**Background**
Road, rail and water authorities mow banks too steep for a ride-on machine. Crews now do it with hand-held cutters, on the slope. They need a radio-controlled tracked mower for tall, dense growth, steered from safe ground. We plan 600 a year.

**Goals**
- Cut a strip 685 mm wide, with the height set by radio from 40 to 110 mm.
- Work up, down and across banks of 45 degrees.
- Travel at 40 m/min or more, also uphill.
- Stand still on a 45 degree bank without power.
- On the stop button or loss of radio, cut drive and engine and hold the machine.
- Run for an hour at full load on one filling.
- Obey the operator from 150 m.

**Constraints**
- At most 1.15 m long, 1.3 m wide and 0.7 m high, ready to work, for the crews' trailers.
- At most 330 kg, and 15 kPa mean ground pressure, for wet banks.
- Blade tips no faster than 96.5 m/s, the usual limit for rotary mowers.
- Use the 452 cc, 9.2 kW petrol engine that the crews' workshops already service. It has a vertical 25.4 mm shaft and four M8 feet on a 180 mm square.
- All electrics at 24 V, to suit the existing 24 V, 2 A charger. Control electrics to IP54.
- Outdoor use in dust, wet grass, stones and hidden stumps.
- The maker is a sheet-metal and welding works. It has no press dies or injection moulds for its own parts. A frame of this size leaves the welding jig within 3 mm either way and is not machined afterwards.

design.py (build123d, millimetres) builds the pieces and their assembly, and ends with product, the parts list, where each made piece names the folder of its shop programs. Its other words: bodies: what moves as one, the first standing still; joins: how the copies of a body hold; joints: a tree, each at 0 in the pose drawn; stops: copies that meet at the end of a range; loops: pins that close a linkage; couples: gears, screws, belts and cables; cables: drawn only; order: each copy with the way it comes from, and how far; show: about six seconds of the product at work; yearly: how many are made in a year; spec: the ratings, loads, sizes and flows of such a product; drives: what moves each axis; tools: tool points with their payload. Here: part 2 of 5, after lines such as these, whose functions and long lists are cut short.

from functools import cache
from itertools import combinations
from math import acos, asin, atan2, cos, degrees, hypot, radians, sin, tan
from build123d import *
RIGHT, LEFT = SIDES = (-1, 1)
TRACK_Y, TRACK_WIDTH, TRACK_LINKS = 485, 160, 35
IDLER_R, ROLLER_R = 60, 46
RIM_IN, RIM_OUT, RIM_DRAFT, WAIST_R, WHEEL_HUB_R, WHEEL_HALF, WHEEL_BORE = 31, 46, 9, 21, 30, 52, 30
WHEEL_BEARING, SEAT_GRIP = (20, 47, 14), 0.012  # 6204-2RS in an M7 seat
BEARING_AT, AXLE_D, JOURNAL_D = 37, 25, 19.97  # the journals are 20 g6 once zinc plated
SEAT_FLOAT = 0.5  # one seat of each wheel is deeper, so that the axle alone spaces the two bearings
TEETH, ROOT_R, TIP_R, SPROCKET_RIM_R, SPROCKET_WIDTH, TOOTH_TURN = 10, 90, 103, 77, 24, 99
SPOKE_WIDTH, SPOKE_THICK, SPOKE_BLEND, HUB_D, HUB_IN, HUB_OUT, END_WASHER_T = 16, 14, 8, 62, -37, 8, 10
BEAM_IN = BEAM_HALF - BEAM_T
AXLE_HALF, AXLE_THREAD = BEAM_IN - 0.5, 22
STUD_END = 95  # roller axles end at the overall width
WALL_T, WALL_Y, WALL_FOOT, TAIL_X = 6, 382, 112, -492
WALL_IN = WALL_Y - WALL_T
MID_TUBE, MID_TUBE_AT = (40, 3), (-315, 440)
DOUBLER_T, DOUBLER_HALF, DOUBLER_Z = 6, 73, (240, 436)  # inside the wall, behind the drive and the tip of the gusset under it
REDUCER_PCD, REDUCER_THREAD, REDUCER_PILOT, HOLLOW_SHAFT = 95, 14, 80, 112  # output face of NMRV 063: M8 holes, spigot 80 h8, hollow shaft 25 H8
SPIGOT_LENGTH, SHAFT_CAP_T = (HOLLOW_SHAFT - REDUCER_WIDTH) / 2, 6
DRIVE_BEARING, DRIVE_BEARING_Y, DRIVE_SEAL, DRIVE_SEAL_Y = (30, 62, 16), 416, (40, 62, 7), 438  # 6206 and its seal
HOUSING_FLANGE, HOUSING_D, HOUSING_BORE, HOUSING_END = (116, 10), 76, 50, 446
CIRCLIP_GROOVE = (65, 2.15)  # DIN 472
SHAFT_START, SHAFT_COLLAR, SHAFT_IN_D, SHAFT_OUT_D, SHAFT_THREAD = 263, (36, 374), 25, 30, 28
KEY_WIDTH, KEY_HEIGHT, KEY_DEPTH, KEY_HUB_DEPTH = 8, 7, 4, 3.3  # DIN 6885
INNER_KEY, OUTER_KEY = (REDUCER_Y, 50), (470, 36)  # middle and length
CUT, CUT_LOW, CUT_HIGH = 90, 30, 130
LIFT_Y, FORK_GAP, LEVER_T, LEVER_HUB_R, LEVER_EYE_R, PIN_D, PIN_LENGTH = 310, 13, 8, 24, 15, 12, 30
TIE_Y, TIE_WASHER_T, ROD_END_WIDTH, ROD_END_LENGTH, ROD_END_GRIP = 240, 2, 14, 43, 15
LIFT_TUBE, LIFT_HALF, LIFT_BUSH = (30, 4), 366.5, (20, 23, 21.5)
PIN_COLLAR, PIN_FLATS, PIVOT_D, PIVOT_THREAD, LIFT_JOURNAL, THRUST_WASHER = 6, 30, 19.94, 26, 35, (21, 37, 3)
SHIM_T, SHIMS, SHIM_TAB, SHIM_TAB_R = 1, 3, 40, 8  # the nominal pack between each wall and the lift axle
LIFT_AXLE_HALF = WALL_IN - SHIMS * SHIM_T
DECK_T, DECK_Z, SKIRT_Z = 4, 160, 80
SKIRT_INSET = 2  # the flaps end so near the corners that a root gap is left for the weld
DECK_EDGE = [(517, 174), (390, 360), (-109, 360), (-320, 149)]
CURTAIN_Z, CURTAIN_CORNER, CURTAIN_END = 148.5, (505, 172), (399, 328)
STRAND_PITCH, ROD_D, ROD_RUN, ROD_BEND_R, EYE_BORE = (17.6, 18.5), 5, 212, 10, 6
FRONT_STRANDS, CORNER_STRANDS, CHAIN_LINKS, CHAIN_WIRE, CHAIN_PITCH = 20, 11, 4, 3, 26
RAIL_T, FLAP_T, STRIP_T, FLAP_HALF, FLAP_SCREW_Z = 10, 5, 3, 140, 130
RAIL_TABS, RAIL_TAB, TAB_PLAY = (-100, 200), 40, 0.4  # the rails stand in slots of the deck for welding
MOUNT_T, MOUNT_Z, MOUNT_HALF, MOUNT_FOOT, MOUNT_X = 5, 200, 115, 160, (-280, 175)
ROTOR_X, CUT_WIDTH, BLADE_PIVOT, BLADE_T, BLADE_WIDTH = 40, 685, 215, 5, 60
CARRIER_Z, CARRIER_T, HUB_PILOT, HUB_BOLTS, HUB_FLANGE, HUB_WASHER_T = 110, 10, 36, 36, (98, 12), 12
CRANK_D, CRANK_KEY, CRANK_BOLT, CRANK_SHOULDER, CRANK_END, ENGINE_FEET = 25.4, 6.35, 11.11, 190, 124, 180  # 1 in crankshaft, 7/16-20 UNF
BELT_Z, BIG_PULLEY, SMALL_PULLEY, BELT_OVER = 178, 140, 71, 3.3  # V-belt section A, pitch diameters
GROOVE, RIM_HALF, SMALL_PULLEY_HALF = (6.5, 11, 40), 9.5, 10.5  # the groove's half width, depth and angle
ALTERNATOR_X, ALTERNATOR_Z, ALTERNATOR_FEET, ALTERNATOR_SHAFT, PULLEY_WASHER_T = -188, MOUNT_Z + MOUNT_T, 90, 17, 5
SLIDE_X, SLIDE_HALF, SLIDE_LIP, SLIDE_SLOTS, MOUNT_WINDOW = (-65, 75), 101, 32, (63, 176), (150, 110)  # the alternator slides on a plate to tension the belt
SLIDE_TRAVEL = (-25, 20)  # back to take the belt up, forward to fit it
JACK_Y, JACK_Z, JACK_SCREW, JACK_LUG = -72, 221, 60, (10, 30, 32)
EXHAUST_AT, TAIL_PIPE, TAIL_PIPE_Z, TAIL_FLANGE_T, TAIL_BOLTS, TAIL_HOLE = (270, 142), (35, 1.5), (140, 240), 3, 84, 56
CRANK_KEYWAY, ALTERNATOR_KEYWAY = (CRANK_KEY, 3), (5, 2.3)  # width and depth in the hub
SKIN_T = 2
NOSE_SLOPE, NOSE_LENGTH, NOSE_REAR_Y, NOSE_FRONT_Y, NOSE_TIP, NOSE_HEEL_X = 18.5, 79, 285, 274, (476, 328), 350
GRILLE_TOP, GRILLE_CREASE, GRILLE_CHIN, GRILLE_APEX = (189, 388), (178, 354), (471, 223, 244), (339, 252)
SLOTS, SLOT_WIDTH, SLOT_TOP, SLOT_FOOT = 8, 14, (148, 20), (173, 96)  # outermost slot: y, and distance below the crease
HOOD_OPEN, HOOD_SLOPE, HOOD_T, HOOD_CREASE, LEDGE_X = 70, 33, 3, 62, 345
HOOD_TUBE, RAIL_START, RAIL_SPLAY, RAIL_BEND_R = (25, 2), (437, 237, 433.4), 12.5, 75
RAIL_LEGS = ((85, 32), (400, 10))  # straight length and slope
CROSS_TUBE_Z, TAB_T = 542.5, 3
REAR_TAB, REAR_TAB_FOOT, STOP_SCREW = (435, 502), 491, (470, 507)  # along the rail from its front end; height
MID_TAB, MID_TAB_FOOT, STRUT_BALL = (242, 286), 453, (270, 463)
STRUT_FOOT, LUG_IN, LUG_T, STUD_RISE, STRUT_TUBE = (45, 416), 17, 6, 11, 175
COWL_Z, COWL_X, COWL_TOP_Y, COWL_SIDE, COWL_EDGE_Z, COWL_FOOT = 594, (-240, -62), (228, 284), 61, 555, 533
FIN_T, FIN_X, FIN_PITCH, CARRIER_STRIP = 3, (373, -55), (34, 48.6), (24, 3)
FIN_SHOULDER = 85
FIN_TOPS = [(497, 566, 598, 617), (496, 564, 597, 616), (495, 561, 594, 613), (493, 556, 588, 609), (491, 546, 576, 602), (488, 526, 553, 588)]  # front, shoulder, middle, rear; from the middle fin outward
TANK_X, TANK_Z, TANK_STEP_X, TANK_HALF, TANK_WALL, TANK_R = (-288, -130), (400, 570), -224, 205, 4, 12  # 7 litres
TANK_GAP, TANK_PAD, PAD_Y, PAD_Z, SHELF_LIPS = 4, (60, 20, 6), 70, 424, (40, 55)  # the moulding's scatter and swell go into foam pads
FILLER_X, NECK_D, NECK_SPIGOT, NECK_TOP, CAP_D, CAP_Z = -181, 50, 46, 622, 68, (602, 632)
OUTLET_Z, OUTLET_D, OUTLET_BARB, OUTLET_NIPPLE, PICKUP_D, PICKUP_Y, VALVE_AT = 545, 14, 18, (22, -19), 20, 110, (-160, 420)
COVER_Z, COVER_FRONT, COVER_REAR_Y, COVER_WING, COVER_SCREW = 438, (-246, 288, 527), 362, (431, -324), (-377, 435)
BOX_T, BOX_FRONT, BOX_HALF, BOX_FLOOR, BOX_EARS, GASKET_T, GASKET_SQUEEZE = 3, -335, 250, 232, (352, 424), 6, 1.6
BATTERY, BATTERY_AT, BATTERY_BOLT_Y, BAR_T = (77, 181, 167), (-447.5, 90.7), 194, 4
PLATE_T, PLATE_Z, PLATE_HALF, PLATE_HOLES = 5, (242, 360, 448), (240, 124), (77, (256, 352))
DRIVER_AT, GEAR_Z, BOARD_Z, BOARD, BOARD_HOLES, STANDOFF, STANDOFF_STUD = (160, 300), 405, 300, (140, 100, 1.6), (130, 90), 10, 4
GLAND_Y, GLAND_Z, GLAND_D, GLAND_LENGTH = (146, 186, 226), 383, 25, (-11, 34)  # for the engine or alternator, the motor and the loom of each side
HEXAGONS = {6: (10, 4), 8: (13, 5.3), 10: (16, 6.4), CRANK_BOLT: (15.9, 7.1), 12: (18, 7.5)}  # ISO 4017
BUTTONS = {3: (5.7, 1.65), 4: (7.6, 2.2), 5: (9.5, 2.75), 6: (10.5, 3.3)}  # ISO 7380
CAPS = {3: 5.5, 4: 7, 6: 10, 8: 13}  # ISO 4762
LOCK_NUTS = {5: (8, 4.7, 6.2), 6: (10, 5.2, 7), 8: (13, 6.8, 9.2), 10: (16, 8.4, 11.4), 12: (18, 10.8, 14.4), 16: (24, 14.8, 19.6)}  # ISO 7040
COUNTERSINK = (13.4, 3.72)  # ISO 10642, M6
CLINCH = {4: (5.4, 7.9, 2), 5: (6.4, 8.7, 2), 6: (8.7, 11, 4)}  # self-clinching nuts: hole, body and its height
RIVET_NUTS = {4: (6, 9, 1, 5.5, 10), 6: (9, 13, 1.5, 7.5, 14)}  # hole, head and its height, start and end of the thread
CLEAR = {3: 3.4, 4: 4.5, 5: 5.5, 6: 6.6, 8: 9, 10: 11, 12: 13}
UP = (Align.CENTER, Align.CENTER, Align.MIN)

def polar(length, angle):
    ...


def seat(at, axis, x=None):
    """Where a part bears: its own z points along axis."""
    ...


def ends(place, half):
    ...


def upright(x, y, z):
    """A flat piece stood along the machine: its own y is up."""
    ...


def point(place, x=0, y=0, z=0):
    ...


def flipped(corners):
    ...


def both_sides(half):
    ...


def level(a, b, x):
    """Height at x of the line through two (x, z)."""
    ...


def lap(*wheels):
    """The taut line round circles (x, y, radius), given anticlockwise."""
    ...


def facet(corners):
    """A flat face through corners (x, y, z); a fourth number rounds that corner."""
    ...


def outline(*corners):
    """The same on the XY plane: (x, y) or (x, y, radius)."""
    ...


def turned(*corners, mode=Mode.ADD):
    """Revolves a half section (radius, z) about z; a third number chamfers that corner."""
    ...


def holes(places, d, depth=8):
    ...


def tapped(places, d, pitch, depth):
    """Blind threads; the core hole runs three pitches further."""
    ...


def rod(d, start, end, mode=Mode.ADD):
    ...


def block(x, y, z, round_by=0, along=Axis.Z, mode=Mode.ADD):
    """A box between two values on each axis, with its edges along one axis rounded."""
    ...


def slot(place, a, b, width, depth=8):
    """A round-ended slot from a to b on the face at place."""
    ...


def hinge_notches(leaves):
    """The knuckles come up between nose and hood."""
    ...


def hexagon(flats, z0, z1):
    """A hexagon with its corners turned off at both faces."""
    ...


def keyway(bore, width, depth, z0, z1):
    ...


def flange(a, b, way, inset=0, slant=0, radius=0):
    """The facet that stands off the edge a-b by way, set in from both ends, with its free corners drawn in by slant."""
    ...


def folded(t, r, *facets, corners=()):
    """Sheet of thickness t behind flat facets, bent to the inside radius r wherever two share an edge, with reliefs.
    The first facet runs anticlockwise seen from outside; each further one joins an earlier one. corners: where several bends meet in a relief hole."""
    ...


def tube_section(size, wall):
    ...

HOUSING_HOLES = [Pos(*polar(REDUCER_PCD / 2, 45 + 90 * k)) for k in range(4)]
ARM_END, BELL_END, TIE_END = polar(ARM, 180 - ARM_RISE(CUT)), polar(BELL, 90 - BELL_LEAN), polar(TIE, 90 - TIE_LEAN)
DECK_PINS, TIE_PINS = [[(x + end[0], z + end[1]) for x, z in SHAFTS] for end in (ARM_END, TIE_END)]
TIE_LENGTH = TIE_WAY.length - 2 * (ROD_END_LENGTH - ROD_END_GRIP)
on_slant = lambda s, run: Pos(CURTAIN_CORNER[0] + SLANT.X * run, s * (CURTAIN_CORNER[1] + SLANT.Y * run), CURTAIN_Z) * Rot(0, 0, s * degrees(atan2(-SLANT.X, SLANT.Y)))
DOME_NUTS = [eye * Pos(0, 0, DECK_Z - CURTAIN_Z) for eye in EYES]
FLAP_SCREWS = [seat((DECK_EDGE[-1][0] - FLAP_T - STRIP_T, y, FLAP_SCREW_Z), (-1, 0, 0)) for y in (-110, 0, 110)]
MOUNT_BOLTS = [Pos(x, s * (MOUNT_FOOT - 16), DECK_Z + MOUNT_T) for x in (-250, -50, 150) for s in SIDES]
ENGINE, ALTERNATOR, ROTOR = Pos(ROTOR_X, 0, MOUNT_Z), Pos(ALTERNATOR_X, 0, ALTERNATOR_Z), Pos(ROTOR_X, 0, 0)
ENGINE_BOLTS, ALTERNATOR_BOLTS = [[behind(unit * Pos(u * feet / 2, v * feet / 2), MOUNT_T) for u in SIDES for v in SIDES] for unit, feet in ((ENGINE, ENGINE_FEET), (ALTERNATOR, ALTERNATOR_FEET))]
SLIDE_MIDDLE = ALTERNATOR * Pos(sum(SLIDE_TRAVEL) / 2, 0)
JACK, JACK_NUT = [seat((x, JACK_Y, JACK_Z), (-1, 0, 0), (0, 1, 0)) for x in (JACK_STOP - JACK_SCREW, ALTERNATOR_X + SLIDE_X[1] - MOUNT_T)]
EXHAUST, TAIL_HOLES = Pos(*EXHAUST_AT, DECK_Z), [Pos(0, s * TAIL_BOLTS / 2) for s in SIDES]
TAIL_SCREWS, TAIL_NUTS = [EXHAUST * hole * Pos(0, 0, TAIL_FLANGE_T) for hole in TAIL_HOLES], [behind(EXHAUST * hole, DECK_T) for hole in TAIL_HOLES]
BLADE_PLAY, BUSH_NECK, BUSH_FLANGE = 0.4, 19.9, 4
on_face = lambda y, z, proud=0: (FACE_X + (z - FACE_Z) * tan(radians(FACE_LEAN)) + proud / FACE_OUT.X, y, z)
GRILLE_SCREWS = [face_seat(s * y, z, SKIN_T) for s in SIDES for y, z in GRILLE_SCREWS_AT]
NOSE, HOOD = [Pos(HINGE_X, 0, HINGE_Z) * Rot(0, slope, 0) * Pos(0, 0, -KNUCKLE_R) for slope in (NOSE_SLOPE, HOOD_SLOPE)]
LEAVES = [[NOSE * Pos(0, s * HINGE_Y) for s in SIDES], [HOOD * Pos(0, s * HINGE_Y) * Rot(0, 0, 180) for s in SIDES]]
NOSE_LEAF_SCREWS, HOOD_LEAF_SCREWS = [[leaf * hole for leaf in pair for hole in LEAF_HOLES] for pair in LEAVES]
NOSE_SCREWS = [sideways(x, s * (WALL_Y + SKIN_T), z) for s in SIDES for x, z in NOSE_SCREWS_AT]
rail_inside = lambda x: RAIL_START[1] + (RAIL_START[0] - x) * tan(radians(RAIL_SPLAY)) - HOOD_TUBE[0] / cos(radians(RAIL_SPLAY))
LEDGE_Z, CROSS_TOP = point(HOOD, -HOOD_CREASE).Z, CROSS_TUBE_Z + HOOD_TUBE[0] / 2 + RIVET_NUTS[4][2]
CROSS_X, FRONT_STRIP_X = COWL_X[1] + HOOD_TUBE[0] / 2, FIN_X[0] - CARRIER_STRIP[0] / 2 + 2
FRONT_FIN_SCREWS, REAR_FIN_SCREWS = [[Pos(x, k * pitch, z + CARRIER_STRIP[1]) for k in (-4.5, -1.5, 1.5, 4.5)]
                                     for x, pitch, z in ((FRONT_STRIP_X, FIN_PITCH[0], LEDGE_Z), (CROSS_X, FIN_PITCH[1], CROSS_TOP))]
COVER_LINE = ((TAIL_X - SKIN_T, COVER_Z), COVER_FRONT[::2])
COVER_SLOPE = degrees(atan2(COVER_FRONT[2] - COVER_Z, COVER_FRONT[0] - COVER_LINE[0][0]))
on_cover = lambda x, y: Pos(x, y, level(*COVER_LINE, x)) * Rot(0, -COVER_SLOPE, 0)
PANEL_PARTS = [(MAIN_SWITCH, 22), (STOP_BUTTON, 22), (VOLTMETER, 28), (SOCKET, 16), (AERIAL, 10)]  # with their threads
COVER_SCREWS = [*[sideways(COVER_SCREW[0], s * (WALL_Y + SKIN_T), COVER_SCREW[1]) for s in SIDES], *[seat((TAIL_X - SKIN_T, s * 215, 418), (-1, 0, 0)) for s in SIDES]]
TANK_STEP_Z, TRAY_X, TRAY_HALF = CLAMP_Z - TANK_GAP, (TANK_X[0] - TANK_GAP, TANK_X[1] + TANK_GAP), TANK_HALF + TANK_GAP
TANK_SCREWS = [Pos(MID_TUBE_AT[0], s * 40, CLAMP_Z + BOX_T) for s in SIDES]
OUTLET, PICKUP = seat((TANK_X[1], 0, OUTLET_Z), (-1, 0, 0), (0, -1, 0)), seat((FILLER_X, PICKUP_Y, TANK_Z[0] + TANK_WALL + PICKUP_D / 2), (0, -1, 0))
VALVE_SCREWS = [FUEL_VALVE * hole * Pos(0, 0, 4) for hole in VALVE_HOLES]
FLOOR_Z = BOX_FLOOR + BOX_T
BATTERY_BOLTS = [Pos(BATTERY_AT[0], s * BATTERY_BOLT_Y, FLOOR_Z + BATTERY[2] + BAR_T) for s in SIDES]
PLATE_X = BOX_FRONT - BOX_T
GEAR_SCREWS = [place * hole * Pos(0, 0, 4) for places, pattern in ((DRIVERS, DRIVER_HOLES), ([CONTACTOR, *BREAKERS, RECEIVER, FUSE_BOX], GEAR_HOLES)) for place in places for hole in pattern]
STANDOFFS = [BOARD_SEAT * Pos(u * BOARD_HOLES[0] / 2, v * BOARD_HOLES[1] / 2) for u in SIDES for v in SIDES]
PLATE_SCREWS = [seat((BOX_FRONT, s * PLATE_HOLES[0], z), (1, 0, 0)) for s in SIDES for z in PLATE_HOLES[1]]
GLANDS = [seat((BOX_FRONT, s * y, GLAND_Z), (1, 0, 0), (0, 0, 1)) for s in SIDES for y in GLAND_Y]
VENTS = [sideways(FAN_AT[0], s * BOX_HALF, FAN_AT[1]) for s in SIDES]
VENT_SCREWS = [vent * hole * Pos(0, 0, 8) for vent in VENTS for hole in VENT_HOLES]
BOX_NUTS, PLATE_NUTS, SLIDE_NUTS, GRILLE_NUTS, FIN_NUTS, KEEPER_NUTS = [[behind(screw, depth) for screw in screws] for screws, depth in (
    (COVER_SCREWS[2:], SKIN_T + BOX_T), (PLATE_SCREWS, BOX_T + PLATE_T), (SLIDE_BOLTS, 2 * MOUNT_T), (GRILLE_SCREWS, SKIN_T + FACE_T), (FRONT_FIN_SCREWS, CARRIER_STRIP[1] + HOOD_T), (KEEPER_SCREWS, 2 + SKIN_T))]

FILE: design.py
def make_tank_shelf():
    """A tray whose floor is closed over the alternator: spilt petrol runs off at the outer corners."""
    rear, front, half, low = TRAY_X[0] - BOX_T, TRAY_X[1] + BOX_T, TRAY_HALF + BOX_T, TANK_Z[0] - BOX_T
    floor, (lip, rear_lip) = both_sides([(rear, half, low), (front, half, low)]), SHELF_LIPS
    with BuildPart() as shelf:
        folded(BOX_T, BOX_T, floor, *[flange(a, b, (0, 0, height), inset=10, radius=5) for a, b, height in zip(floor, floor[1:] + floor, (lip, lip, lip, rear_lip))])
        holes(VALVE_SCREWS, 4)
    return shelf.part


def make_box_back():
    half = [(BOX_HALF, BOX_FLOOR), (BOX_HALF, BOX_EARS[0] - 40), (BOX_HALF + 40, BOX_EARS[0]), (WALL_IN, BOX_EARS[0]), (WALL_IN, BOX_EARS[1]), (BOX_HALF, COVER_Z - 6)]
    back = both_sides([(TAIL_X, y, z) for y, z in half])[::-1]
    with BuildPart() as box:
        folded(BOX_T, BOX_T, back, flange(back[0], back[-1], (BOX_FRONT - TAIL_X, 0, 0)))
        holes(BOX_NUTS, CLINCH[6][0], 4)
        holes([Pos(bolt.position.X, bolt.position.Y, FLOOR_Z) for bolt in BATTERY_BOLTS], CLEAR[8])
    return box.part


def make_box_front():
    rim = lambda x: level(*COVER_LINE, x) - (SKIN_T + GASKET_T - GASKET_SQUEEZE) / cos(radians(COVER_SLOPE))
    rear, top = TAIL_X + BOX_T, rim(BOX_FRONT - BOX_T)
    end = [(BOX_FRONT, FLOOR_Z), (BOX_FRONT, top), (BOX_FRONT - 6, top), (BOX_FRONT - 6.5, rim(BOX_FRONT - 6.5)), (rear, rim(rear)), (rear, FLOOR_Z + 3), (rear + 3, FLOOR_Z)]
    with BuildPart() as box:
        folded(BOX_T, BOX_T, both_sides([(BOX_FRONT, BOX_HALF, FLOOR_Z), (BOX_FRONT, BOX_HALF, top)]), *[[(x, s * BOX_HALF, z) for x, z in end] for s in SIDES])
        holes(GLANDS, GLAND_D + 0.4)
        holes(PLATE_SCREWS, CLEAR[6])
        holes(VENTS, 62)
        holes([screw * Pos(0, 0, -8) for screw in VENT_SCREWS], 3)
    return box.part


# ======================================================================================== running gear
def waist_half(radius):
    return RIM_IN - (radius - WAIST_R) * tan(radians(RIM_DRAFT))


def make_wheel(radius):
    """Cast spool: its two rims run outside the track's guide teeth."""
    seat_r, bore = (WHEEL_BEARING[1] - SEAT_GRIP) / 2, WHEEL_BORE / 2
    half = lambda floor: [(WAIST_R, waist_half(radius), 3), (radius, RIM_IN), (radius, RIM_OUT, 1), (WHEEL_HUB_R, RIM_OUT), (WHEEL_HUB_R, WHEEL_HALF, 0.5), (seat_r, WHEEL_HALF, 0.5), (seat_r, floor), (bore, floor)]
    with BuildPart() as wheel:
        turned(*half(BEARING_AT), *flipped(half(BEARING_AT - SEAT_FLOAT))[::-1])
    return wheel.part


def make_idler():
    return make_wheel(IDLER_R)


def make_roller():
    return make_wheel(ROLLER_R)


def make_idler_axle():
    journal = JOURNAL_D / 2
    with BuildPart() as axle:
        turned(*both_sides([(AXLE_D / 2, BEARING_AT, 0.5), (journal, BEARING_AT), (journal, AXLE_HALF, 1), (0, AXLE_HALF)]))
        tapped(ends(Pos(), AXLE_HALF), 10, 1.5, AXLE_THREAD)
    return axle.part


def make_roller_axle():
    journal = JOURNAL_D / 2
    with BuildPart() as axle:
        turned(*both_sides([(AXLE_D / 2, BEARING_AT, 0.5), (journal, BEARING_AT), (journal, AXLE_HALF, 1), (8, AXLE_HALF), (8, STUD_END, 1.5), (0, STUD_END)]))
    return axle.part


def make_ring(bore, outer, length, edge=0.3):
    with BuildPart() as ring:
        turned((bore / 2, 0, edge), (outer / 2, 0, edge), (outer / 2, length, edge), (bore / 2, length, edge))
    return ring.part


@cache
def make_washer(bore, outer, thick):
    with BuildPart() as washer:
        Cylinder(outer / 2, thick, align=UP)
        Hole(bore / 2)
    return washer.part


def make_wheel_spacer():
    return make_ring(WHEEL_BEARING[0] + 0.2, 27, BEAM_IN - BEARING_AT - WHEEL_BEARING[2])


def sprocket_casting(stock=0):
    """Rim, teeth, spokes and hub, parted in the rim's middle; stock lengthens the hub at both ends."""
    pitch, draft, inner, outer = 360 / TEETH, 2, HUB_IN - stock, HUB_OUT + stock
    with BuildPart() as casting:
        with BuildSketch():
            Circle(ROOT_R)
            with PolarLocations(0, TEETH, TOOTH_TURN % pitch):
                Polygon((ROOT_R - 4, -15), (TIP_R - 0.2, -6), (TIP_R - 0.2, 6), (ROOT_R - 4, 15), align=None)
            Circle(SPROCKET_RIM_R, mode=Mode.SUBTRACT)
        extrude(amount=SPROCKET_WIDTH / 2, taper=draft, both=True)
        with BuildSketch():
            Circle(SPROCKET_RIM_R + 3)
        extrude(amount=SPOKE_THICK / 2, both=True)
        with BuildSketch() as windows:
            Circle(SPROCKET_RIM_R - 2)
            Circle(HUB_D / 2 + 3, mode=Mode.SUBTRACT)
            with PolarLocations(0, 2, angular_range=180):
                Rectangle(2 * SPROCKET_RIM_R, SPOKE_WIDTH, mode=Mode.SUBTRACT)
            fillet(windows.vertices(), SPOKE_BLEND)
        extrude(amount=SPOKE_THICK / 2, taper=-10, both=True, mode=Mode.SUBTRACT)
        turned((0, inner), (HUB_D / 2 + inner * tan(radians(draft)), inner), (HUB_D / 2, 0), (HUB_D / 2 - outer * tan(radians(draft)), outer), (0, outer))
    return casting.part


def make_sprocket():
    bore = SHAFT_OUT_D / 2 + 0.02
    with BuildPart() as sprocket:
        add(sprocket_casting())
        turned((0, HUB_IN), (bore + 0.5, HUB_IN), (bore, HUB_IN + 0.5), (bore, HUB_OUT - 0.5), (bore + 0.5, HUB_OUT), (0, HUB_OUT), mode=Mode.SUBTRACT)
        keyway(SHAFT_OUT_D, KEY_WIDTH, KEY_HUB_DEPTH, HUB_IN, HUB_OUT)
    return sprocket.part


def make_sprocket_washer():
    return make_ring(12.5, 40, END_WASHER_T, 0.5)


SHAFT_END = TRACK_Y + HUB_OUT - 1


def key_shape(width, length):
    return Plane.YZ * Face(lap((0, (width - length) / 2, width / 2), (0, (length - width) / 2, width / 2)))


def make_drive_shaft():
    inner, collar, outer = SHAFT_IN_D / 2 - 0.02, SHAFT_COLLAR[0] / 2, SHAFT_OUT_D / 2
    with BuildPart() as shaft:
        turned((0, SHAFT_START), (inner, SHAFT_START, 1), (inner, SHAFT_COLLAR[1]), (collar, SHAFT_COLLAR[1], 0.5), (collar, DRIVE_BEARING_Y, 0.5),
               (outer, DRIVE_BEARING_Y), (outer, SHAFT_END, 1), (0, SHAFT_END))
        tapped([Pos(0, 0, SHAFT_END)], 12, 1.75, SHAFT_THREAD)
        for d, (middle, length) in ((SHAFT_IN_D, INNER_KEY), (SHAFT_OUT_D, OUTER_KEY)):
            extrude(Pos(d / 2 - KEY_DEPTH, 0, middle) * key_shape(KEY_WIDTH, length), KEY_HEIGHT, (1, 0, 0), mode=Mode.SUBTRACT)
    return shaft.part


CIRCLIP_Y = DRIVE_BEARING_Y + DRIVE_BEARING[2]


def make_bearing_housing():
    bore, shoulder, groove, end = DRIVE_BEARING[1] / 2, DRIVE_BEARING_Y - WALL_Y, CIRCLIP_Y - WALL_Y, HOUSING_END - WALL_Y
    pilot, deep, throat, floor, wide = REDUCER_PILOT / 2 - 0.015, SPIGOT_LENGTH + 0.5 - WALL_T - DOUBLER_T, HOUSING_BORE / 2, CIRCLIP_GROOVE[0] / 2, CIRCLIP_GROOVE[1]
    with BuildPart() as housing:
        turned((throat, deep), (pilot, deep, 0.5), (pilot, 0), (HOUSING_FLANGE[0] / 2, 0, 0.5), (HOUSING_FLANGE[0] / 2, HOUSING_FLANGE[1], 0.5), (HOUSING_D / 2, HOUSING_FLANGE[1], 1.5),
               (HOUSING_D / 2, end, 1), (bore, end, 0.8), (bore, groove + wide), (floor, groove + wide), (floor, groove), (bore, groove), (bore, shoulder), (throat, shoulder))
        holes(HOUSING_HOLES, CLEAR[8], HOUSING_FLANGE[1])
    return housing.part


def make_seal_sleeve():
    return make_ring(SHAFT_OUT_D + 0.05, DRIVE_SEAL[0], TRACK_Y + HUB_IN - CIRCLIP_Y, 0.5)


# ======================================================================================== deck lift
def make_lift_tube():
    outer, inner, bush, depth = LIFT_TUBE[0] / 2, LIFT_TUBE[0] / 2 - LIFT_TUBE[1], LIFT_BUSH[1] / 2, LIFT_HALF - LIFT_BUSH[2] - 2
    with BuildPart() as tube:
        turned(*both_sides([(outer, LIFT_HALF), (bush, LIFT_HALF), (bush, depth), (inner, depth)]))
    return tube.part


def make_lever(pins, hole):
    with BuildPart() as lever:
        for pin in pins:
            extrude(Face(lap((0, 0, LEVER_HUB_R), (*pin, LEVER_EYE_R))), LEVER_T / 2, both=True)
        Hole(LIFT_TUBE[0] / 2 + 0.15)
        holes([Pos(*pin) for pin in pins], hole)
    return lever.part


def make_bell_crank():
    return make_lever([ARM_END, BELL_END], PIN_D)


def make_lift_arm():
    return make_lever([ARM_END], PIN_D)


def make_tie_crank():
    return make_lever([TIE_END], 10.2)


def make_pivot_pin():
    """Its hexagon lies against the wall; the front lift shaft turns on its journal."""
    journal, tip = PIVOT_D / 2, -PIN_COLLAR - PIVOT_THREAD
    with BuildPart() as pin:
        extrude(outline(*[polar(PIN_FLATS / 2 / cos(radians(30)), 60 * k) for k in range(6)]), PIN_COLLAR, (0, 0, -1))
        turned((0, 0), (journal, 0), (journal, tip, 1), (0, tip))
        Hole(6)
    return pin.part


def make_lift_axle():
    """The rear lift shaft turns on it. It goes in clear of the welded and coated walls; shimmed and bolted between them, it ties the track beams together."""
    bar, journal, shoulder = LIFT_BUSH[0] / 2, PIVOT_D / 2, LIFT_AXLE_HALF - LIFT_JOURNAL
    with BuildPart() as axle:
        turned(*both_sides([(bar, shoulder), (journal, shoulder), (journal, LIFT_AXLE_HALF, 0.4), (0, LIFT_AXLE_HALF)]))
        tapped(ends(Pos(), LIFT_AXLE_HALF), 12, 1.75, PIVOT_THREAD)
    return axle.part


def make_axle_shim():
    """Slid in by its tab between wall and lift axle, as many as the chassis takes, shared evenly between the two ends. The pivot bolt passes through and clamps them."""
    with BuildPart() as shim:
        extrude(Face(lap((0, 0, THRUST_WASHER[1] / 2), (-SHIM_TAB, 0, SHIM_TAB_R))), SHIM_T)
        Hole(CLEAR[12] / 2)
    return shim.part


def make_tie_rod():
    with BuildPart() as tie:
        turned((0, 0), (5, 0, 1), (5, TIE_LENGTH, 1), (0, TIE_LENGTH))
    return tie.part


# ======================================================================================== deck and rotor
def make_deck():
    """The skirt's five flaps are MIG-welded into one band at their four corners."""
    top = both_sides([(x, y, DECK_Z) for x, y in DECK_EDGE])
    (front, half), rear = DECK_EDGE[1], DECK_EDGE[2][0] + SKIRT_INSET
    side = [top[1], (rear, half, DECK_Z), (rear, half, SKIRT_Z), (320, half, SKIRT_Z, 15), (front, half, DECK_Z - 26)]
    slant, back = [flange(a, b, (0, 0, SKIRT_Z - DECK_Z), inset=SKIRT_INSET) for a, b in (top[2:4], top[3:5])]  # steel down past the blades at the sides and the rear
    with BuildPart() as deck:
        folded(DECK_T, DECK_T, top, side, flipped(side), slant, flipped(slant), back)
        holes([Pos(ROTOR_X, 0, DECK_Z)], 60)
        holes(DOME_NUTS, CLEAR[6])
        holes(MOUNT_BOLTS, CLEAR[8], 12)
        holes(FLAP_SCREWS, CLEAR[6], 14)
        holes([EXHAUST], TAIL_HOLE)
        holes(TAIL_NUTS, CLINCH[6][0], DECK_T)
        with Locations(*[(x, s * LIFT_Y, DECK_Z) for x in RAIL_TABS for s in SIDES]):
            Box(RAIL_TAB + TAB_PLAY, RAIL_T + TAB_PLAY, 2 * DECK_T, mode=Mode.SUBTRACT)
    return deck.part


def make_deck_rail():
    (front, front_z), (rear, rear_z), eye = *DECK_PINS, 17
    with BuildPart() as rail:
        extrude(outline((front + 40, DECK_Z), (front + 40, 185), (front + eye, front_z), (front - eye, front_z), (front - 45, 195, 15), (-170, 195, 40), (-235, 172, 40), (rear + 45, 172, 20),
                        (rear + eye, rear_z), (rear - eye, rear_z), (rear - eye, 135, 30), (-205, 135, 20), (-178, DECK_Z)), RAIL_T / 2, both=True)
        with Locations(*[(x, DECK_Z) for x in RAIL_TABS]):
            Box(RAIL_TAB, 2 * DECK_T, RAIL_T)
        with Locations(*DECK_PINS):
            Cylinder(eye, RAIL_T)
            Hole(PIN_D / 2 + 1)
    return rail.part


def make_engine_mount():
    section = [(MOUNT_HALF, MOUNT_Z), (MOUNT_HALF, DECK_Z + MOUNT_T), (MOUNT_FOOT, DECK_Z + MOUNT_T)]
    strips = [[(MOUNT_X[0], *a), (MOUNT_X[1], *a), (MOUNT_X[1], *b), (MOUNT_X[0], *b)] for a, b in zip(section, section[1:])]
    with BuildPart() as mount:
        folded(MOUNT_T, MOUNT_T, both_sides([(x, MOUNT_HALF, MOUNT_Z) for x in MOUNT_X[::-1]]), *strips, *map(flipped, strips))
        holes([ENGINE], 50)
        holes([*ENGINE_BOLTS, *MOUNT_BOLTS], CLEAR[8])
        holes(SLIDE_NUTS, CLINCH[6][0], MOUNT_T)
        with BuildSketch(SLIDE_MIDDLE):  # the alternator lifts out with its pulley on
            RectangleRounded(*MOUNT_WINDOW, 8)
        extrude(amount=-2 * MOUNT_T, mode=Mode.SUBTRACT)
    return mount.part


def make_alternator_plate():
    """The jack screw runs in its lip and pushes it back from the lug on the mount."""
    floor = both_sides([(SLIDE_X[0], SLIDE_HALF, -MOUNT_T, 10), (SLIDE_X[1], SLIDE_HALF, -MOUNT_T)])
    with BuildPart() as plate:
        folded(MOUNT_T, MOUNT_T, floor, flange(floor[1], floor[2], (0, 0, SLIDE_LIP), radius=5))
        with BuildSketch():
            Circle(15)
            with GridLocations(ALTERNATOR_FEET, ALTERNATOR_FEET, 2, 2):
                Circle(CLEAR[6] / 2)
            with GridLocations(*SLIDE_SLOTS, 2, 2):
                SlotCenterToCenter(SLIDE_TRAVEL[1] - SLIDE_TRAVEL[0], CLEAR[6])
        extrude(amount=-MOUNT_T, mode=Mode.SUBTRACT)
        holes([ALTERNATOR.inverse() * JACK_NUT], 8)
    return plate.part


def make_jack_lug():
    with BuildPart() as lug:
        Box(*JACK_LUG, align=(Align.MIN, Align.CENTER, Align.MIN))
    return lug.part


def make_tail_pipe():
    """Stands round the silencer's outlet, whose jet draws air in, and leads the exhaust down into the wind of the blades."""
    (d, wall), (low, high) = TAIL_PIPE, TAIL_PIPE_Z
    with BuildPart() as pipe:
        Cylinder(d / 2, high - low, align=UP)
        Hole(d / 2 - wall)
    return pipe.part


def make_tail_flange():
    """Keeps the hot pipe off the coated deck and closes the hole round it."""
    middle = (0, 0, TAIL_HOLE / 2 + 6)
    with BuildPart() as plate:
        extrude(Face(lap((0, -TAIL_BOLTS / 2, 10), middle, (0, TAIL_BOLTS / 2, 10), middle)), TAIL_FLANGE_T, (0, 0, 1))
        Hole(TAIL_PIPE[0] / 2 + 0.15)
        holes(TAIL_HOLES, CLEAR[6])
    return plate.part


def make_curtain_rod():
    corners = both_sides([tuple(on_slant(LEFT, ROD_RUN).position), (*CURTAIN_CORNER, CURTAIN_Z)])
    with BuildPart() as bar:
        with BuildLine():
            path = FilletPolyline(*corners, radius=ROD_BEND_R)
        with BuildSketch(Plane(path @ 0, z_dir=path % 0)):
            Circle(ROD_D / 2)
        sweep()
    return bar.part


def make_flap_piece(thick, z):
    with BuildPart() as strip:
        extrude(outline(*both_sides([(z[0] - FLAP_SCREW_Z, FLAP_HALF, 4), (z[1] - FLAP_SCREW_Z, FLAP_HALF, 4)])), thick, (0, 0, 1))
        holes([Pos(0, screw.position.Y) for screw in FLAP_SCREWS], CLEAR[6])
    return strip.part


def make_rear_flap():
    """Lies on the outside of the rear skirt, and hangs too little below it to be folded into the blades."""
    return make_flap_piece(FLAP_T, (SKIRT_Z - 10, FLAP_SCREW_Z + 16))


def make_flap_strip():
    return make_flap_piece(STRIP_T, (FLAP_SCREW_Z - 12, FLAP_SCREW_Z + 12))

def make_pulley(pitch_d, bore, key, half):
    """V-groove for section A; z = 0 in the belt's plane."""
    rim, (mouth, deep, angle) = pitch_d / 2 + BELT_OVER, GROOVE
    with BuildPart() as pulley:
        turned(*both_sides([(rim - deep, mouth - deep * tan(radians(angle / 2))), (rim, mouth), (rim, RIM_HALF, 0.5), (bore / 2 + 13, RIM_HALF), (bore / 2 + 13, half, 0.5), (bore / 2 + 0.01, half, 0.5)]))
        keyway(bore, *key, -half, half)
    return pulley.part


def make_engine_pulley():
    return make_pulley(BIG_PULLEY, CRANK_D, CRANK_KEYWAY, CRANK_SHOULDER - BELT_Z)


def make_alternator_pulley():
    return make_pulley(SMALL_PULLEY, ALTERNATOR_SHAFT, ALTERNATOR_KEYWAY, SMALL_PULLEY_HALF)


def make_pulley_washer():
    mouth, bore = COUNTERSINK[0] / 2, CLEAR[6] / 2
    with BuildPart() as washer:
        turned((bore, 0, 0.3), (12, 0, 0.3), (12, PULLEY_WASHER_T, 0.3), (mouth, PULLEY_WASHER_T), (bore, PULLEY_WASHER_T - mouth + bore))
    return washer.part


HUB_TOP, HUB_FACE = 2 * BELT_Z - CRANK_SHOULDER, CARRIER_Z + CARRIER_T
HUB_NOSE = HUB_FACE - 4


def make_rotor_hub():
    bore, rim, back = CRANK_D / 2 + 0.01, HUB_FLANGE[0] / 2, HUB_FACE + HUB_FLANGE[1]
    with BuildPart() as hub:
        turned((bore, HUB_NOSE, 0.5), (HUB_PILOT / 2 - 0.1, HUB_NOSE, 0.5), (HUB_PILOT / 2 - 0.1, HUB_FACE), (rim, HUB_FACE, 0.5), (rim, back, 0.5), (25, back, 1.5), (25, HUB_TOP, 0.5), (bore, HUB_TOP, 0.5))
        keyway(CRANK_D, *CRANK_KEYWAY, HUB_NOSE, HUB_TOP)
        holes([Pos(s * HUB_BOLTS, 0, HUB_FACE) for s in SIDES], 10, HUB_FLANGE[1])
    return hub.part


def make_blade_carrier():
    with BuildPart() as carrier:
        extrude(Face(lap((0, -BLADE_PIVOT, 28), (0, 0, 54), (0, BLADE_PIVOT, 28), (0, 0, 54))), CARRIER_T, (0, 0, 1))
        Hole(HUB_PILOT / 2 + 0.1)
        holes([Pos(s * HUB_BOLTS, 0) for s in SIDES], CLEAR[10], CARRIER_T)
        holes([Pos(0, s * BLADE_PIVOT) for s in SIDES], 12.3, CARRIER_T)
    return carrier.part


def make_hub_washer():
    """Bears on the hub's nose, inside the carrier's bore."""
    return make_ring(12, HUB_PILOT - 2, HUB_WASHER_T, 0.5)


BLADE_REACH = ((CUT_WIDTH / 2) ** 2 - (BLADE_WIDTH / 2) ** 2) ** 0.5 - BLADE_PIVOT
BLADE_EDGE_Z, BLADE_CRANK, BLADE_EDGE_FROM, BLADE_BEVEL = CUT - CARRIER_Z, (32, 68), 76, 25


def make_blade():
    """Swings on its bush at the origin, cranked down below the bolt's head. The rotor turns clockwise seen from above, so -y leads."""
    half, low = BLADE_WIDTH / 2, BLADE_EDGE_Z + BLADE_T
    line = [(-28, -BLADE_PLAY), (BLADE_CRANK[0], -BLADE_PLAY), (BLADE_CRANK[1], low), (BLADE_REACH, low)]
    strips = [both_sides([(b[0], half, b[1]), (a[0], half, a[1], *((20,) if a is line[0] else ()))]) for a, b in zip(line, line[1:])]
    with BuildPart() as blade:
        folded(BLADE_T, 13, *strips)
        Hole(10.15)
        bevel = [(-half - 1, BLADE_EDGE_Z - tan(radians(BLADE_BEVEL))), (-half + (BLADE_T + 1) / tan(radians(BLADE_BEVEL)), low + 1), (-half - 1, low + 1)]
        extrude(facet([(BLADE_EDGE_FROM, y, z) for y, z in bevel]), BLADE_REACH, (1, 0, 0), mode=Mode.SUBTRACT)
    return blade.part


def make_blade_bush():
    neck = -BLADE_T - 2 * BLADE_PLAY
    with BuildPart() as bush:
        turned((6.1, 0, 0.3), (BUSH_NECK / 2, 0, 0.3), (BUSH_NECK / 2, neck), (16, neck, 0.3), (16, neck - BUSH_FLANGE, 0.5), (6.1, neck - BUSH_FLANGE, 0.3))
    return bush.part


# ======================================================================================== nose, grille and rear cover
def in_plane(a, b, c, x, y):
    """The point above (x, y) in the plane through a, b and c."""
    n = (Vector(b) - Vector(a)).cross(Vector(c) - Vector(a))
    return x, y, a[2] - (n.X * (x - a[0]) + n.Y * (y - a[1])) / n.Z


def make_nose():
    side = WALL_Y + SKIN_T
    rear, front, tip = tuple(point(NOSE, 1, NOSE_REAR_Y)), tuple(point(NOSE, NOSE_LENGTH, NOSE_FRONT_Y)), (NOSE_TIP[0], side, NOSE_TIP[1])
    heel = in_plane(rear, front, tip, NOSE_HEEL_X, side)
    wing, cheek = [rear, front, tip, heel], [tip, heel, (333, side, 376, 6), (325, side, 355, 4), (457, side, 293, 4)]
    with BuildPart() as nose:
        folded(SKIN_T, SKIN_T, both_sides([front, rear]), wing, cheek, flipped(wing), flipped(cheek))
        holes(NOSE_SCREWS, CLEAR[6], 4)
        holes(NOSE_LEAF_SCREWS, CLEAR[5], 6)
        hinge_notches(LEAVES[0])
        for wing_face in (wing, flipped(wing)):
            holes([seat(in_plane(*wing_face[:3], 408, 334 * wing_face[3][1] / side), facet(wing_face).normal_at())], 6, 4)
    return nose.part


def make_grille():
    top, crease, apex = [on_face(*at, SKIN_T) for at in (GRILLE_TOP, GRILLE_CREASE, GRILLE_APEX)]
    cheek = [crease, GRILLE_CHIN, apex]
    rim = [crease, apex, on_face(WALL_Y - 6, GRILLE_APEX[1] + 3, SKIN_T), on_face(345, 294, SKIN_T), on_face(GRILLE_TOP[0] + 7, GRILLE_TOP[1] - 3, SKIN_T)]
    down = Vector(GRILLE_CHIN[0] - crease[0], 0, GRILLE_CHIN[2] - crease[2])
    middle = seat((crease[0], 0, crease[2]), down.cross(Vector(0, 1, 0)), (0, 1, 0))
    with BuildPart() as grille:
        folded(SKIN_T, SKIN_T, both_sides([GRILLE_CHIN, crease]), both_sides([crease, top]), cheek, rim, flipped(cheek), flipped(rim), corners=both_sides([crease]))  # relief holes
        for k in range(SLOTS):
            share = 2 * k / (SLOTS - 1) - 1
            slot(middle, (share * SLOT_TOP[0], -SLOT_TOP[1]), (share * SLOT_FOOT[0], -SLOT_FOOT[1]), SLOT_WIDTH, 3)
        holes(GRILLE_SCREWS, CLEAR[5], 3)
    return grille.part


def make_rear_cover():
    side, tail = WALL_Y + SKIN_T, TAIL_X - SKIN_T
    rear, corner = (tail, COVER_REAR_Y, COVER_Z), (tail, side, COVER_WING[0])
    tip = in_plane(rear, COVER_FRONT, corner, COVER_WING[1], side)
    wing, cheek = [rear, COVER_FRONT, tip, corner], flange(corner, tip, (7, 0, -27), inset=0, radius=3)
    with BuildPart() as cover:
        folded(SKIN_T, SKIN_T, both_sides([COVER_FRONT, rear]), wing, cheek, flipped(wing), flipped(cheek), flange(rear, flipped([rear])[0], (0, 0, -32), inset=6, radius=3))
        for screw in COVER_SCREWS[:2]:  # notches that hook over the side screws
            slot(upright(*screw.position), (0, 0), (0, -20), 7, 3)
        holes(COVER_SCREWS[2:], CLEAR[6], 3)
        for place, thread in PANEL_PARTS:
            holes([place], thread + 0.3, 3)
    return cover.part


GASKET_SEAT = on_cover(BOX_FRONT, 0) * Pos(0, 0, -SKIN_T - GASKET_T)


def make_box_gasket():
    """Seals the box all round; its rear strip is drawn as pressed into the corner of the cover's lip, over the box's back."""
    half = [(-12, BOX_HALF - 10), (-160, BOX_HALF - 10), (-160, BOX_HALF + 7), (5, BOX_HALF + 7)]
    with BuildPart() as gasket:
        extrude(outline(*both_sides(half)), GASKET_T, (0, 0, 1))
        rear = [(-159, 0), (-159, GASKET_T), (-165.9, GASKET_T), (-167.9, 4.5), (-169.5, 0)]
        extrude(facet([(x, -BOX_HALF - 7, z) for x, z in rear]), 2 * BOX_HALF + 14, (0, 1, 0))
    return gasket.part


# ======================================================================================== hood: welded, orange powder; fins black
def rail_path():
    """The rail's centre line in its own upright plane: x back along the rail is negative."""
    (first, steep), (second, gentle) = RAIL_LEGS
    lead = RAIL_BEND_R * tan(radians((steep - gentle) / 2))
    start = Vector(0, RAIL_START[2]) + Vector(polar(HOOD_TUBE[0] / 2, 270 - steep))
    knee = start + Vector(polar(first + lead, 180 - steep))
    return start, knee, knee + Vector(polar(second + lead, 180 - gentle))


def rail_underside(run):
    _, knee, end = rail_path()
    return level((knee.X, knee.Y), (end.X, end.Y), -run) - HOOD_TUBE[0] / 2 / cos(radians(RAIL_LEGS[1][1]))


def make_hood_rail():
    with BuildPart() as rail:
        with BuildLine():
            path = FilletPolyline(*rail_path(), radius=RAIL_BEND_R)
        sweep(Plane(path @ 0, x_dir=(0, 0, 1), z_dir=path % 0) * tube_section(*HOOD_TUBE), path)
    return rail.part


def make_hood_tube():
    half = HOOD_TUBE[0] / 2
    with BuildPart() as tube:
        extrude(Plane.XZ * tube_section(*HOOD_TUBE), WALL_IN, both=True)
        extrude(outline(*both_sides([(x, rail_inside(CROSS_X + x)) for x in (half + 1, -half - 1)])), half + 1, both=True, mode=Mode.INTERSECT)  # mitred to the rails
        holes([Pos(0, screw.position.Y, half) for screw in REAR_FIN_SCREWS], RIVET_NUTS[4][0], 5)
    return tube.part


def make_hood_panel():
    front, crease, ledge = [(x, rail_inside(x), z) for x, _, z in (point(HOOD, -2), point(HOOD, -HOOD_CREASE), (LEDGE_X, 0, LEDGE_Z))]
    with BuildPart() as panel:
        folded(HOOD_T, HOOD_T, both_sides([front, crease]), both_sides([crease, ledge]))
        holes(HOOD_LEAF_SCREWS, CLEAR[5], 6)
        hinge_notches(LEAVES[1])
        holes(FIN_NUTS, CLINCH[4][0], 4)
    return panel.part


def make_tab(span, foot, thick, hole, d):
    with BuildPart() as tab:
        extrude(outline(*[(-run, rail_underside(run)) for run in span], *[(-run, foot, 12) for run in span[::-1]]), thick / 2, both=True)
        holes([Pos(-hole[0], hole[1])], d)
    return tab.part


def make_stop_tab():
    return make_tab(REAR_TAB, REAR_TAB_FOOT, TAB_T, STOP_SCREW, CLEAR[6])


def make_strut_tab():
    return make_tab(MID_TAB, MID_TAB_FOOT, LUG_T, STRUT_BALL, 6)


def make_cowl():
    crease = [(x, y, COWL_Z) for x, y in zip(COWL_X, COWL_TOP_Y)]
    edge = [(x, y + COWL_SIDE, COWL_EDGE_Z) for x, y, _ in crease]
    slope, skirt = [*crease, *edge[::-1]], flange(*edge, (0, 0, COWL_FOOT - COWL_EDGE_Z))
    walls = [both_sides([(x, y - 6, COWL_Z), (x, y - 6, COWL_Z - 6), (x, y + 3, COWL_Z - 6), (x, y + COWL_SIDE - 3.5, COWL_EDGE_Z - 2), (x, y + COWL_SIDE - 3.5, COWL_FOOT)]) for x, y, _ in crease]
    with BuildPart() as cowl:
        folded(SKIN_T, SKIN_T, both_sides(crease[::-1]), slope, skirt, flipped(slope), flipped(skirt), *walls)
        holes([Pos(FILLER_X - 2, 0, COWL_Z)], 92)
        holes(KEEPER_NUTS, CLINCH[4][0], 3)
    return cowl.part


def make_fin(k):
    """Fin k from the middle, in its own upright plane."""
    (front, shoulder, middle, rear), length = FIN_TOPS[k], hypot(FIN_X[0] - FIN_X[1], k * (FIN_PITCH[1] - FIN_PITCH[0]))
    toe, heel = LEDGE_Z + CARRIER_STRIP[1], CROSS_TOP + CARRIER_STRIP[1]
    with BuildPart() as fin:
        with BuildSketch():
            with BuildLine():
                Polyline((-20, toe), (0, toe), (0, front))
                back = ThreePointArc((12 - length, rear), (-length / 2, middle), (-FIN_SHOULDER, shoulder))
                TangentArc(back @ 1, (0, front), tangent=back % 1)
                TangentArc(back @ 0, (-length, rear - 13), tangent=-(back % 0))
                Polyline((-length, rear - 13), (-length, heel), (16 - length, heel))
                ThreePointArc((16 - length, heel), (-length / 2, max(middle - 42, 518)), (-20, toe))
            make_face()
        extrude(amount=FIN_T / 2, both=True)
    return fin.part


def make_fin_1():
    return make_fin(0)


def make_fin_2():
    return make_fin(1)


def make_fin_3():
    return make_fin(2)


def make_fin_4():
    return make_fin(3)


def make_fin_5():
    return make_fin(4)


def make_fin_6():
    return make_fin(5)


def make_fin_strip(pitch, screws):
    with BuildPart() as strip:
        with BuildSketch():
            RectangleRounded(CARRIER_STRIP[0], 10 * pitch + 20, 3)
        extrude(amount=CARRIER_STRIP[1])
        holes([Pos(0, screw.position.Y) for screw in screws], CLEAR[4])
    return strip.part


def make_front_fin_strip():
    return make_fin_strip(FIN_PITCH[0], FRONT_FIN_SCREWS)


def make_rear_fin_strip():
    return make_fin_strip(FIN_PITCH[1], REAR_FIN_SCREWS)


# ======================================================================================== tank and electrics
def tank_body(wall):
    """The tank's outside, or with wall its inside."""
    (rear, front), (low, high), r = (TANK_X[0] + wall, TANK_X[1] - wall), (TANK_Z[0] + wall, TANK_Z[1] - wall), TANK_R - wall
    step_x, step_z = TANK_STEP_X + wall, TANK_STEP_Z - wall
    with BuildPart() as body:
        side = outline((rear, low, r + 1), (front, low, r + 1), (front, high, r + 1), (step_x, high, r + 1), (step_x, step_z, TANK_R + wall), (rear, step_z, r + 1))
        extrude(Plane.XZ * side, TANK_HALF - wall, both=True)
        fillet([e for f in body.faces().filter_by(Plane.XZ) for e in f.edges()], r)
    return body.part


def make_fuel_tank():
    with BuildPart() as tank:
        add(tank_body(0))
        add(tank_body(TANK_WALL), mode=Mode.SUBTRACT)
        holes([OUTLET], OUTLET_D)
        holes([Pos(FILLER_X, 0, TANK_Z[1])], NECK_SPIGOT)
    return tank.part


def make_tank_clamp():
    with BuildPart() as clamp:
        extrude(outline(*both_sides([(TANK_X[0] + 44, 60, 8), (MID_TUBE_AT[0] - 14, 60, 8)])), BOX_T, (0, 0, 1))
        holes([Pos(screw.position.X, screw.position.Y) for screw in TANK_SCREWS], CLEAR[6])
    return clamp.part


def make_battery_fence():
    front, half = BATTERY_AT[0] + BATTERY[0] / 2 + 0.5 + BOX_T, BATTERY_AT[1] + BATTERY[1] / 2 + 0.5 + BOX_T
    face = both_sides([(front, half, FLOOR_Z), (front, half, FLOOR_Z + 25)])
    side = flange(face[0], face[1], (-BATTERY[0], 0, 0))
    with BuildPart() as fence:
        folded(BOX_T, BOX_T, face, side, flipped(side))
    return fence.part


def make_battery_bar():
    with BuildPart() as bar:
        with BuildSketch():
            RectangleRounded(26, 2 * BATTERY_BOLT_Y + 26, 4)
        extrude(amount=BAR_T)
        holes([Pos(0, s * BATTERY_BOLT_Y) for s in SIDES], CLEAR[8])
    return bar.part


def make_electrics_plate():
    """Screwed flat against the box's front, which takes the drivers' heat."""
    (low, shoulder, top), (wide, narrow) = PLATE_Z, PLATE_HALF
    half = [(wide, low, 8), (wide, shoulder, 8), (narrow, shoulder, 4), (narrow, top, 8)]
    with BuildPart() as plate:
        extrude(facet(both_sides([(PLATE_X, *corner) for corner in half])), PLATE_T, (-1, 0, 0))
        holes(GEAR_SCREWS, 4, 4 + PLATE_T)
        holes(STANDOFFS, 3)
        holes(PLATE_NUTS, CLINCH[6][0], PLATE_T)
    return plate.part


def make_controller_board():
    with BuildPart() as board:
        Box(*BOARD, align=UP)
        with GridLocations(*BOARD_HOLES, 2, 2):
            Hole(1.6)
    return board.part


# ======================================================================================== bought: standard parts
def shank(d, length):
    turned((0, 0), (d / 2, 0), (d / 2, -length, min(0.6, 0.12 * d)), (0, -length))


def socket(flats, top, depth):
    extrude(Pos(0, 0, top) * outline(*[polar(flats / 2 / cos(radians(30)), 60 * k) for k in range(6)]), depth, (0, 0, -1), mode=Mode.SUBTRACT)


@cache
def make_bolt(d, length):
    with BuildPart() as bolt:
        hexagon(HEXAGONS[d][0], 0, HEXAGONS[d][1])
        shank(d, length)
    return bolt.part


@cache
def make_button_screw(d, length):
    head, high = BUTTONS[d]
    with BuildPart() as screw:
        with BuildSketch(Plane.XZ):
            with BuildLine():
                Polyline((0.22 * head, high), (0, high), (0, 0), (head / 2, 0), (head / 2, 0.15 * high))
                ThreePointArc((head / 2, 0.15 * high), (0.38 * head, 0.68 * high), (0.22 * head, high))
            make_face()
        revolve(axis=Axis.Z)
        shank(d, length)
        socket(0.6 * d, high, 0.6 * high)
    return screw.part


@cache
def make_cap_screw(d, length):
    with BuildPart() as screw:
        turned((0, 0), (CAPS[d] / 2, 0), (CAPS[d] / 2, d, 0.1 * d), (0, d))
        shank(d, length)
        socket(0.75 * d, d, 0.55 * d)
    return screw.part


def make_countersunk_screw(length):
    head, deep = COUNTERSINK
    with BuildPart() as screw:
        turned((0, 0), (head / 2, 0), (3, -deep), (0, -deep))
        shank(6, length)
        socket(4, 0, 2.5)
    return screw.part


@cache
def make_clinch_nut(d):
    hole, body, high = CLINCH[d]
    with BuildPart() as nut:
        turned((d / 2, -0.9), (hole / 2, -0.9), (hole / 2, 0), (body / 2, 0), (body / 2, high), (d / 2, high))
    return nut.part


@cache
def make_rivet_nut(d):  # as sold, before its neck is folded behind the tube's wall
    hole, head, high, start, end = RIVET_NUTS[d]
    with BuildPart() as nut:
        turned((0.6 * d, high), (head / 2, high), (head / 2, 0), (hole / 2, 0), (hole / 2, -end, 0.4), (d / 2, -end), (d / 2, -start), (0.6 * d, -start))
    return nut.part


@cache
def make_lock_nut(d):
    flats, high, total = LOCK_NUTS[d]
    with BuildPart() as nut:
        hexagon(flats, 0, high)
        turned((0, high), (0.47 * flats, high), (0.4 * flats, total), (0, total))
        Hole(d / 2)
    return nut.part


@cache
def make_plain_nut(d, flats, high):
    with BuildPart() as nut:
        hexagon(flats, 0, high)
        Hole(d / 2)
    return nut.part


def make_dome_nut():
    with BuildPart() as nut:
        hexagon(10, 0, 4.8)
        turned((0, 4.8), (4.75, 4.8), (4.75, 7.25), (0, 7.25))
        add(Solid.make_sphere(4.75, Plane((0, 0, 7.25)), 0, 90))
        Hole(3, 7.2)
    return nut.part


def make_shoulder_screw():
    with BuildPart() as screw:
        turned((0, 8), (9, 8, 0.8), (9, 0), (PIN_D / 2 - 0.025, 0), (PIN_D / 2 - 0.025, -PIN_LENGTH, 0.3), (5, -PIN_LENGTH), (5, -PIN_LENGTH - 16, 0.8), (0, -PIN_LENGTH - 16))
        socket(6, 8, 4.5)
    return screw.part


def make_inner_ring(bore, outer, width):
    return make_ring(bore, bore + 0.32 * (outer - bore), width)


def make_outer_ring(bore, outer, width):
    """With its balls and both seals."""
    inner, lip = bore / 2 + 0.16 * (outer - bore) + 0.03, outer / 2 - 3
    with BuildPart() as ring:
        turned((inner, 0.4), (lip, 0.4), (lip, 0), (outer / 2, 0, 0.3), (outer / 2, width, 0.3), (lip, width), (lip, width - 0.4), (inner, width - 0.4))
    return ring.part


def make_circlip():
    with BuildPart() as clip:
        turned((27.5, 0), (32.5, 0), (32.5, 2), (27.5, 2))
        block((20, 35), (-6, 6), (0, 2), mode=Mode.SUBTRACT)
    return clip.part


def make_shaft_seal():
    shaft, bore, width = DRIVE_SEAL[0] / 2, DRIVE_SEAL[1] / 2, DRIVE_SEAL[2]
    with BuildPart() as seal:
        turned((shaft, 1), (shaft + 3, 1), (shaft + 3, width - 2), (bore - 2, width - 2), (bore - 2, 0), (bore, 0, 0.5), (bore, width), (shaft, width))
    return seal.part


def make_key(width, high, length):
    with BuildPart() as key:
        extrude(key_shape(width, length), high, (1, 0, 0))
    return key.part


def make_flanged_bush():
    bore, outer, length = LIFT_BUSH
    with BuildPart() as bush:
        turned((bore / 2, 1.5, 0.3), (15, 1.5), (15, 0), (outer / 2, 0), (outer / 2, 1.5 - length, 0.5), (bore / 2, 1.5 - length))
    return bush.part


def make_rod_end():
    """Its shank runs along +z."""
    with BuildPart() as eye:
        rod(26, (0, -5.25, 0), (0, 5.25, 0))
        turned((0, 9), (5.2, 9), (7.5, 24), (7.5, ROD_END_LENGTH - 6.5), (0, ROD_END_LENGTH - 6.5))
        hexagon(17, ROD_END_LENGTH - 6.5, ROD_END_LENGTH)
        Sphere(9.56, mode=Mode.SUBTRACT)
        holes([Pos(0, 0, ROD_END_LENGTH)], 10, 20)
    return eye.part


def make_rod_ball():
    with BuildPart() as ball:
        Sphere(9.525)
        Box(20, 20, ROD_END_WIDTH, mode=Mode.INTERSECT)
        Hole(5)
    return ball.part


def make_eye_bolt():
    sag = (EYE_BORE - ROD_D) / 2
    with BuildPart() as bolt:
        rod(2 * (DECK_Z - DECK_T - CURTAIN_Z - sag), (0, -3.5, sag), (0, 3.5, sag))
        turned((0, 0), (3, 0), (3, 17.5, 0.5), (0, 17.5))
        rod(EYE_BORE, (0, -4, sag), (0, 4, sag), Mode.SUBTRACT)
    return bolt.part


def make_chain_strand():
    """Hangs on the curtain rod, which runs along y through the origin."""
    bend = 1.5 * CHAIN_WIRE
    path = lap((0, -0.5, bend), (0, 2 * bend - 0.5 - CHAIN_PITCH - CHAIN_WIRE, bend))
    with BuildPart() as link:
        for edge in path.edges():
            section = Face(Wire.make_circle(CHAIN_WIRE / 2, Plane(edge @ 0, z_dir=edge % 0)))
            add(Solid.extrude(section, edge @ 1 - edge @ 0) if edge.geom_type == GeomType.LINE else Solid.revolve(section, 180, Axis(edge.arc_center, (0, 0, 1))))
    return Compound([Pos(0, 0, -k * (CHAIN_PITCH - 0.02)) * Rot(0, 0, 90 * k) * Rot(90, 0, 0) * link.solid() for k in range(CHAIN_LINKS)])
